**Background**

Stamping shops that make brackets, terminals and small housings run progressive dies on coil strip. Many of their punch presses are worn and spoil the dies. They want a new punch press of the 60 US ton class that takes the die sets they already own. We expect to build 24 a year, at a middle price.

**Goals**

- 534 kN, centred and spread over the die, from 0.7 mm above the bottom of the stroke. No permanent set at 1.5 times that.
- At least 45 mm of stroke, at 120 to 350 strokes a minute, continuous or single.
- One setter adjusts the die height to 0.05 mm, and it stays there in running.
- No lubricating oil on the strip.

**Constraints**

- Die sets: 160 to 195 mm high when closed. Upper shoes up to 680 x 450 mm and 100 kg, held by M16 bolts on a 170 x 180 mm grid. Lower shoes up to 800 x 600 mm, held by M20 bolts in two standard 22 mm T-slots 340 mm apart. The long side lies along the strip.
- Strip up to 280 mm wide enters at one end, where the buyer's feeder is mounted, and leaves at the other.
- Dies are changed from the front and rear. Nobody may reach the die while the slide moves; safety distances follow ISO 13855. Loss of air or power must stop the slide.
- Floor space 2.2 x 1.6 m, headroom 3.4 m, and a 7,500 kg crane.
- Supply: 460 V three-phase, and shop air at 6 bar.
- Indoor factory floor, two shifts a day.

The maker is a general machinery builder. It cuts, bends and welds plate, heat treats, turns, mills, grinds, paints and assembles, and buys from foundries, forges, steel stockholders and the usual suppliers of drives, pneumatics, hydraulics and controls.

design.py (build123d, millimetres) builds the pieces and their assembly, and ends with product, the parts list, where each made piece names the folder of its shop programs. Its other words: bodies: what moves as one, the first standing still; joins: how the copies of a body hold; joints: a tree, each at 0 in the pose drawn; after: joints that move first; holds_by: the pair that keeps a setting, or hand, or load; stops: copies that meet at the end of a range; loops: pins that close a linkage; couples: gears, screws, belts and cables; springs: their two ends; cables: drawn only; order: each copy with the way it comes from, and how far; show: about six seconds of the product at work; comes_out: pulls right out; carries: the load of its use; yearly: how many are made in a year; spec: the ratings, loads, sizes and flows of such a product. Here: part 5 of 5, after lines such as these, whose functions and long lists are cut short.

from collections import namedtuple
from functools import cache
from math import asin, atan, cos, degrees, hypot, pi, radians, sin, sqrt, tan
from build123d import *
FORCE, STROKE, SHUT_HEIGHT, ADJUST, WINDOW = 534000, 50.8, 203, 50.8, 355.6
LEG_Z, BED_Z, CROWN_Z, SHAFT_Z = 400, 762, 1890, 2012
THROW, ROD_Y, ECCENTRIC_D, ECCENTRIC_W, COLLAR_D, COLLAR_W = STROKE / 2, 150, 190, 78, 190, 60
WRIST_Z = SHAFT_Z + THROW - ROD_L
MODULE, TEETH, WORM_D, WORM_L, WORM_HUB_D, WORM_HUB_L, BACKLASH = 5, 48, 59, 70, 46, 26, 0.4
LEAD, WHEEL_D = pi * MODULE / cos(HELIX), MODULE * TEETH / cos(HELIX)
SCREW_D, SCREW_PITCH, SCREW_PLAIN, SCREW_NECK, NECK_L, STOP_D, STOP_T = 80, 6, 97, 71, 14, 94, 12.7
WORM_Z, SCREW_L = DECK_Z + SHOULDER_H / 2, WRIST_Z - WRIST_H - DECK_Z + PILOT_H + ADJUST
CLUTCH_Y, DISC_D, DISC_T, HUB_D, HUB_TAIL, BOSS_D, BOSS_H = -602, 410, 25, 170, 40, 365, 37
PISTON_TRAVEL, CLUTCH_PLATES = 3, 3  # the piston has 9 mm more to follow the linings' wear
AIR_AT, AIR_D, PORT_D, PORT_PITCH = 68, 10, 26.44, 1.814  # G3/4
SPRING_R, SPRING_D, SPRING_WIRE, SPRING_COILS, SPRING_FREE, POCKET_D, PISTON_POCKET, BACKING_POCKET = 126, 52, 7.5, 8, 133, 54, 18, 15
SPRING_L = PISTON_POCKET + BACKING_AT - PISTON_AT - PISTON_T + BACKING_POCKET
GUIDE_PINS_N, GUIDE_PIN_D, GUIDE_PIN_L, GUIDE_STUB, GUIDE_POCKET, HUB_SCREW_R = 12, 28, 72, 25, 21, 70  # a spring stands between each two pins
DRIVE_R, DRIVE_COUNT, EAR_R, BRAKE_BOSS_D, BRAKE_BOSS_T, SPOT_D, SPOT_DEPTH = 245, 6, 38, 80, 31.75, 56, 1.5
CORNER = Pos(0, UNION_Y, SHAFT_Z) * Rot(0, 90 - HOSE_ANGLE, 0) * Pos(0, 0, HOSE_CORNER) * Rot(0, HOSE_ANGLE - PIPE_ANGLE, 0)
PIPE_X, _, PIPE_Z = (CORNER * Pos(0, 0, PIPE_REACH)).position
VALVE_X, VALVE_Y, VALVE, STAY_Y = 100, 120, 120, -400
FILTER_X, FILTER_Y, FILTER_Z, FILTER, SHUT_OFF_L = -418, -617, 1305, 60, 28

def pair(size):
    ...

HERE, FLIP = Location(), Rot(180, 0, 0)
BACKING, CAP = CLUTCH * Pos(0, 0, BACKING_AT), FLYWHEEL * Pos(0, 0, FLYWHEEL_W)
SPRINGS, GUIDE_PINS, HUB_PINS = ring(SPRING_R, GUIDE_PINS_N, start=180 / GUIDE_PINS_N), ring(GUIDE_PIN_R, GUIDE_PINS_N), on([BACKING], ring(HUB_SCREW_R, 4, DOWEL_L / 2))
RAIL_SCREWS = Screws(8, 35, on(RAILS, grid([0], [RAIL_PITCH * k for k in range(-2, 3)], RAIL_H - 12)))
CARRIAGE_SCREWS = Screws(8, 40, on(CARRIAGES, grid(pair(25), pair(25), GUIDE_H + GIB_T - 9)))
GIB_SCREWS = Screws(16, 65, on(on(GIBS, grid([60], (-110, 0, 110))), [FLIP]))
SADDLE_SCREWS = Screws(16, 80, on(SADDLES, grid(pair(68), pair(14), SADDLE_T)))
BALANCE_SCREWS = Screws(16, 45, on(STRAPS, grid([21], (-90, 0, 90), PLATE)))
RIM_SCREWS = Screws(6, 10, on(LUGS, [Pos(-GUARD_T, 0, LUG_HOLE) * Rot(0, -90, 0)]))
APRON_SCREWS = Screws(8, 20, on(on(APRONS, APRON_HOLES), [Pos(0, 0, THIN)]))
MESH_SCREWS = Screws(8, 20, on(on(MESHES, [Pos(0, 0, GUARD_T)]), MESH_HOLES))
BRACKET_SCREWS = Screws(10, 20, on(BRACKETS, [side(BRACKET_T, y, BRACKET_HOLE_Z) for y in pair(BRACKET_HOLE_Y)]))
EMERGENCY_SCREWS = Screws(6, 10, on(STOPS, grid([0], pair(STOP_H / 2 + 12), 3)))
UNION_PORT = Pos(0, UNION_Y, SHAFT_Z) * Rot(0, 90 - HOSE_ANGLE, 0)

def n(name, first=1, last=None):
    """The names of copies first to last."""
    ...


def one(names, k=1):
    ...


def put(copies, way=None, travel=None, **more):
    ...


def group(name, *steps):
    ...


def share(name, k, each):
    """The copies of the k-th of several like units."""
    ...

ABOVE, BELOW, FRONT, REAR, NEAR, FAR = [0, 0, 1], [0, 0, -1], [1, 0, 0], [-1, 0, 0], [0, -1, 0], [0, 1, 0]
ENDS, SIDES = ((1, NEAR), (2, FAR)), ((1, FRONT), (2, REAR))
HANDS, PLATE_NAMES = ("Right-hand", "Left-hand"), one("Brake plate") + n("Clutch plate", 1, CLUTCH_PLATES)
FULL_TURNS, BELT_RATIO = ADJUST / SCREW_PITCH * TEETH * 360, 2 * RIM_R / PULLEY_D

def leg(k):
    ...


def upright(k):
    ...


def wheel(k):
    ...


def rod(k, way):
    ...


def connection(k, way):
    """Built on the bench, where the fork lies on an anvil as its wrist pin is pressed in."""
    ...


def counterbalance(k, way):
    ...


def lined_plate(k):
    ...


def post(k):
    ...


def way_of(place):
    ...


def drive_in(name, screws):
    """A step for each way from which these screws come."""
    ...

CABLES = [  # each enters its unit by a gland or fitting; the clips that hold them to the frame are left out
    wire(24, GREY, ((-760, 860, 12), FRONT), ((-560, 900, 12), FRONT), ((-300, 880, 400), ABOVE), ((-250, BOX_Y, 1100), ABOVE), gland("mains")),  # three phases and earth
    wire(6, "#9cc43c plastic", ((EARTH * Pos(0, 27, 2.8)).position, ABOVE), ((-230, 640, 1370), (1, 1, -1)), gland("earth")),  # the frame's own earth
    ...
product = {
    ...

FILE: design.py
    "loops": [{"between": [f"rod {k}", f"screw {k}"], "at": [0, y, WRIST_Z], "axis": NEAR} for k, y in zip((1, 2), pair(ROD_Y))],

    "couples": [
        {"follows": "flywheel", "drive": "motor", "between": ["Flywheel-1", "Pulley-1"], "belt": "V-belt-2"},
        *(c for k, way in ((1, -1), (2, 1)) for c in (
            {"follows": f"wheel {k}", "drive": "shut height", "ratio": way / TEETH, "between": one(f"{HANDS[k - 1]} wheel, Worm")},
            {"follows": f"screw {k}", "drive": f"wheel {k}", "ratio": way * SCREW_PITCH / 360, "between": one(f"{HANDS[k - 1]} screw, {HANDS[k - 1]} wheel"), "left": k == 2})),
    ],

    "springs": [{"copy": f"Brake spring-{k + 1}", "from": ["crank", list((BACKING * p * Pos(0, 0, BACKING_POCKET)).position)],
                 "to": ["piston", list((BACKING * p * Pos(0, 0, BACKING_POCKET - SPRING_L)).position)]} for k, p in enumerate(SPRINGS)],
    "order": [
        leg(1), put(["@leg 1"]), leg(2), put(["@leg 2"], ABOVE, 50), put(one("Lubricator"), FAR, 450), put(n("Lubricator screw", 1, 2), ABOVE, 30),
        *(group(f"tie {k}", put(n("Tie rod", k)), put(n("Keeper nut", k), BELOW, 110)) for k in range(1, 5)),
        group("bed", put(one("Bed floor")), put(n("Bed beam", 1, 2), ABOVE, 50), put(n("Bed end", 1, 2), ABOVE, 300), put(n("Bed post", 1, 4), ABOVE, 300),
              put(one("Bed top"), ABOVE, 50), put(n("Frame dowel", 1, 4), ABOVE, 50), *(put([f"@tie {k}"], ABOVE, 450) for k in range(1, 5)), put(n("Tie nut", 1, 4), BELOW, 70)),
        put(["@bed"], ABOVE, 100), put(n("Leg screw", 1, 4), ABOVE, 60), put(one("Bolster"), ABOVE, 50), put(n("Bolster screw", 1, 4), ABOVE, 140),
        upright(1), put(["@upright 1"], ABOVE, 1850), upright(2), put(["@upright 2"], ABOVE, 1850), put(one("Oil pipe"), NEAR, 220),
        *(s for k, way in ENDS for s in (rod(k, way), connection(k, way), wheel(k))),
        group("adjuster", put(one("Slide cover")), put(n("Screw clamp", 1, 2), ABOVE, 40), put(n("Clamp screw", 1, 8), ABOVE, 70), put(n("Pinch screw", 1, 2), FRONT, 130),
              *(s for k in (1, 2) for s in (put([f"@connection {k}"], ABOVE, 240), put([f"@wheel {k}"], BELOW, 180))),
              put(n("Stop plate", 1, 2), BELOW, 30), put(n("Stop screw", 1, 4), BELOW, 50), put(one("Worm"), REAR, 120, lead=LEAD, at=[0, 0, WORM_Z])),
        group("slide", put(one("Slide face")), put(n("Slide pillar", 1, 2), ABOVE, 50), put(one("Slide deck"), ABOVE, 50),
              *(put(n("Slide side", k), way, 50) for k, way in SIDES), *(put(n("Slide end", k), way, 50) for k, way in ENDS),
              *(put(n("Worm bush", k), way, 40) for k, way in SIDES), put(["@adjuster"], ABOVE, 200), put(n("Cover screw", 1, 16), ABOVE, 80),
              put(one("Worm shaft"), FRONT, 550), put(one("Worm pin"), ABOVE, 130),
              put(one("Shaft collar"), REAR, 40), put(one("Dial"), FRONT, 70), put(one("Set screw, Collar screw"), ABOVE, 50), put(one("Lock screw"), FRONT, 40),
              put(one("Oil outlet"), NEAR, 20), put(one("Oil plug"), FAR, 20),
              *(put(share("Guide rail", k, 2), way, 30) for k, way in ENDS), *drive_in("Rail screw", RAIL_SCREWS), put(n("Guide carriage", 1, 8), ABOVE, 420),
              *(put(share("Gib", k, 2), way, 30) for k, way in ENDS), *drive_in("Carriage screw", CARRIAGE_SCREWS)),
        put(["@slide"], FRONT, 900), put(n("Gib shim", 2, 3), FRONT, 200), put(one("Gib shim") + n("Gib shim", 4), REAR, 200), *drive_in("Gib screw", GIB_SCREWS),
        group("crown", put(n("Bearing web", 1, 4)), *(put(n("Crown wall", k), way, 50) for k, way in SIDES), put(one("Crown end"), FAR, 50),
              put(n("Crown post", 1, 2), NEAR, 50), put(n("Crown post", 3, 4), FAR, 50), put(one("Crown floor"), BELOW, 50), put(one("Oil dam"), NEAR, 130),
              put(one("Crown lid"), ABOVE, 50), put(one("Pipe stay"), ABOVE, 30), put(one("Tank bracket"), REAR, 30), put(n("Brake boss", 1, 2), NEAR, 30), put(n("Frame dowel", 5, 8), BELOW, 50),
              *(put(n("Main bush", k), path=[[0, y, 0], [0, 0, -300]]) for k, y in ((1, -92), (2, -92), (3, 92))), put(n("Main bush", 4), NEAR, 300),
              put(n("Bush pin", 1, 4), BELOW, 70), put(n("Oil fitting", 1, 4), BELOW, 50)),
        put(["@crown"], ABOVE, 700), put(n("Tie nut", 5, 8), ABOVE, 110),
        *(s for k, way in ENDS for s in (put(n("Balance arm", k), way, 400), put(share("Arm screw", k, 4), ABOVE, 60), counterbalance(k, way),
                                         put([f"@counterbalance {k}"], path=[[0, 0, -70], [0, 300 * way[1], 0]]),
                                         put(n("Rod nut", k), path=[[0, 0, 40], [0, 300 * way[1], 0]]))),
        *drive_in("Balance screw", BALANCE_SCREWS),
        group("shaft", put(one("Crankshaft")), put(one("Cross pin"), ABOVE, 140), put(one("V-ring"), FAR, 750), put(one("Resolver shaft"), FAR, 40)),
        put(["@shaft"], NEAR, 1100), put(n("Saddle key", 1, 2), path=[[0, 0, -15], [150, 0, 0], [0, 0, -130], [400, 0, 0]]),
        *(put(n("Saddle screw", k), path=[[0, 0, -120], [7 * p.position.X, 0, 0]]) for k, p in enumerate(SADDLE_SCREWS.places, 1)),
        put(one("Resolver, Resolver rotor"), FAR, 90), put(n("Resolver screw", 1, 2), FAR, 30), put(one("Rotor screw"), ABOVE, 20), put(n("Brake pin", 1, 2), NEAR, 50),
        put(one("Near baffle"), NEAR, 60), put(n("Baffle screw", 1, 2), NEAR, 30),
        put(n("Clutch shield", 2), NEAR, 400), put(n("Shield screw", 3, 4), NEAR, 30), put(one("Clutch hub"), NEAR, 420),
        put(one("Clutch shield"), ABOVE, 500), put(n("Shield screw", 1, 2), NEAR, 30), put(one("Outer seal, Inner seal"), NEAR, 320),
        *(lined_plate(k) for k in range(1, 5)), put(["@plate 1"], NEAR, 340), put(one("Piston"), NEAR, 320),
        group("pack", put(one("Backing disc")), put(n("Guide pin", 1, GUIDE_PINS_N), FAR, 40), put(n("Brake spring", 1, GUIDE_PINS_N), FAR, 30),
              put(["@plate 4"], FAR, 100), put(n("Middle plate", 2), FAR, 100), put(["@plate 3"], FAR, 100), put(one("Middle plate"), FAR, 100), put(["@plate 2"], FAR, 100)),
        put(["@pack"], NEAR, 290),  # drawn home against the springs on long studs, which the screws then replace one by one
        put(n("Clutch screw", 1, 8), NEAR, 60), put(n("Hub pin", 1, 4), NEAR, 60), put(one("Inner sleeve"), NEAR, 200),
        put(n("Jack stud", 1, 4), ABOVE, 50), put(n("Jack nut", 1, 8), ABOVE, 340), put(one("Motor base"), ABOVE, 100), put(n("Jack nut", 9, 12), ABOVE, 80),
        put(one("Motor, Motor shaft"), ABOVE, 50), *(put(n("Motor screw", k) + n("Motor screw", k + 2), path=[[0, 0, 47], [x, 0, 0]]) for k, x in ((1, -150), (2, 150))),
        group("guard back", put(one("Guard back")), put(n("Guard lug", 1, 4), NEAR, 30), put(one("Shroud"), FAR, 30)),
        put(n("Guard spacer", 1, 4), NEAR, 30), put(["@guard back"], NEAR, 400), put(n("Spacer screw", 1, 4), NEAR, 200),
        group("flywheel", put(one("Flywheel")), put(one("Bearing inner ring, Bearing outer ring"), FAR, 50), put(one("Middle sleeve"), NEAR, 150),
              put(one("Bearing inner ring, Bearing outer ring", 2), NEAR, 50)),
        put(["@flywheel"], NEAR, 260), put(one("End cap"), NEAR, 30), put(n("Cap screw", 1, 4), NEAR, 60), put(one("Union rotor, Union housing"), NEAR, 60),
        put(n("Drive pin", 1, DRIVE_COUNT), NEAR, 270),  # a drift through the first hole lines the plates up
        put(one("Pulley"), NEAR, 130), put(n("Set screw", 2), FRONT, 40),
        put(n("V-belt", 1, 3), in_place="wound"),  # endless belts, laid on with the motor lowered
        group("guard", put(one("Guard face")), put(one("Guard band"), FAR, 30), put(one("Guard nose"), FAR, 30), put(one("Guard eye"), ABOVE, 30),
              put(one("Door bar"), FAR, 30), put(one("Finger cup"), FAR, 30), put(n("Door", 1, 2), NEAR, 30),
              *(put(one("Guard leaf, Door leaf", k), NEAR, 30) for k in (1, 2)), put(n("Door screw", 1, 8), NEAR, 20)),
        put(["@guard"], NEAR, 400), *drive_in("Band screw", RIM_SCREWS),
        *(put(n("Apron", k), way, 50) for k, way in SIDES), *drive_in("Apron screw", APRON_SCREWS),
        # The pipes are screwed in with sealant, and the bent ones are closed by unions, which are left out
        put(one("Air tank"), REAR, 100), put(n("Tank screw", 1, 2), NEAR, 30), put(one("Tank pipe"), NEAR, 30), put(one("Clutch valve"), FRONT, 30),
        put(one("Balance regulator"), ABOVE, 30), put(n("Valve screw", 1, 4), ABOVE, 40), put(one("Surge tank"), ABOVE, 300), put(n("Valve screw", 5, 6), ABOVE, 500),
        put(one("Blow-down pipe"), REAR, 30), put(one("Drain cock"), REAR, 30), put(n("Pressure switch", 1, 2), FAR, 30),
        put(one("Valve pipe"), FRONT, 30), put(n("Elbow", 2), FRONT, 30), put(one("Long pipe"), NEAR, 700), put(one("Elbow"), NEAR, 30),
        put(one("Drop pipe"), way_of(CORNER * FLIP), 30), put(one("Hose nipple"), way_of(UNION_PORT), 30), put(one("Hose socket"), way_of(CORNER * FLIP), 30),
        put(one("Hose"), in_place="threaded"),  # the hose comes with its ends crimped on, and its socket swivels
        group("air inlet", put(one("Filter regulator, Filter bowl, Filter gauge")), put(one("Feed pipe"), NEAR, 30)), put(["@air inlet"], path=[[0, 0, -30], [-300, 0, 0]]),
        put(n("Filter screw", 1, 2), REAR, 30), put(one("Tank drain"), BELOW, 20),
        *(put(n("Window mesh", k), way, 30) for k, way in ENDS), put(one("Strip gate"), FAR, 30), put(one("Notched gate"), NEAR, 60),
        *(put(share("Mesh washer", k, 2), way, 10) for k, way in ENDS),
        *drive_in("Mesh screw", MESH_SCREWS),
        group("shelf", put(one("Shelf bar")), put(one("Shelf"), NEAR, 30), put(one("Shelf rib"), BELOW, 30)), put(["@shelf"], NEAR, 50), put(n("Shelf screw", 1, 2), NEAR, 45),
        *(put(share("Post bracket", k, 4), way, 50) for k, way in SIDES), *drive_in("Bracket screw", BRACKET_SCREWS),
        *(s for k, way in enumerate((REAR, FRONT, FRONT, REAR), 1) for s in (post(k), put([f"@post {k}"], way, 200))),
        put(n("Post screw", 1, 8)[::2], BELOW, 30), *(put(n("Post screw", 2 * k), path=[[0, 0, 20], [x, 0, 0]]) for k, x in enumerate((-200, 200, 200, -200), 1)),
        put(one("Switch box, Stop button"), NEAR, 30), put(n("Switch screw", 1, 2), NEAR, 30), put(one("Far baffle, Top baffle"), FAR, 60),
        put(n("Baffle screw", 3, 6), FAR, 30), put(one("Control box"), FAR, 30), put(n("Control screw", 1, 4), FAR, 30),
        *(put(one("Emergency box, Emergency button", k), way, 30) for k, way in ((1, FRONT), (2, FAR))), *drive_in("Emergency screw", EMERGENCY_SCREWS),
        put(one("Oil divider, Earth lug"), FAR, 30), put(one("Earth washer"), FAR, 30), put(n("Lubricator screw", 3, 4) + one("Earth screw"), FAR, 30),
    ],
    "show": [{"move": {"motor": 360 * BELT_RATIO}, "seconds": 1.4, "steady": True}, {"move": {"clutch": PISTON_TRAVEL}, "seconds": 0.2},
             {"move": {"motor": 1440 * BELT_RATIO, "crank": 1080}, "seconds": 4.2, "steady": True}, {"move": {"clutch": 0}, "seconds": 0.2}],
    "cables": CABLES,
    "carries": [{"on": one("Bolster"), "newtons": FORCE}],  # this force returns through the tie rods to the crown, and never reaches the legs
    "spec": {
        "size": [None, None, 3050], "grams": 5900000, "volts": 460, "watts": 11000,
        "work": [{"drive": "crank", "by": "motor", "out": "slide", "travel": STROKE}, {"drive": "shut height", "by": "hand", "out": "screw 1", "travel": ADJUST}],
        "loads": [{"on": "Bolster-1", "newtons": FORCE, "way": BELOW}, {"joint": "crank", "newton_metres": 6900}, {"in": "Air tank-1", "bar": 6}],
        "flows": [{"of": "air", "bar": 5.5, "in": start, "out": stop, "bore": 8} for start, stop in (  # up to the valve, and from it to the clutch; the valve has no joint
            ([FILTER_X, FILTER_Y, FILTER_Z], [VALVE_X - VALVE / 4, VALVE_Y, PIPE_Z]), ([VALVE_X + VALVE / 4, VALVE_Y, PIPE_Z], [0, CLUTCH_Y - AIR_AT, SHAFT_Z]))],
    },
}
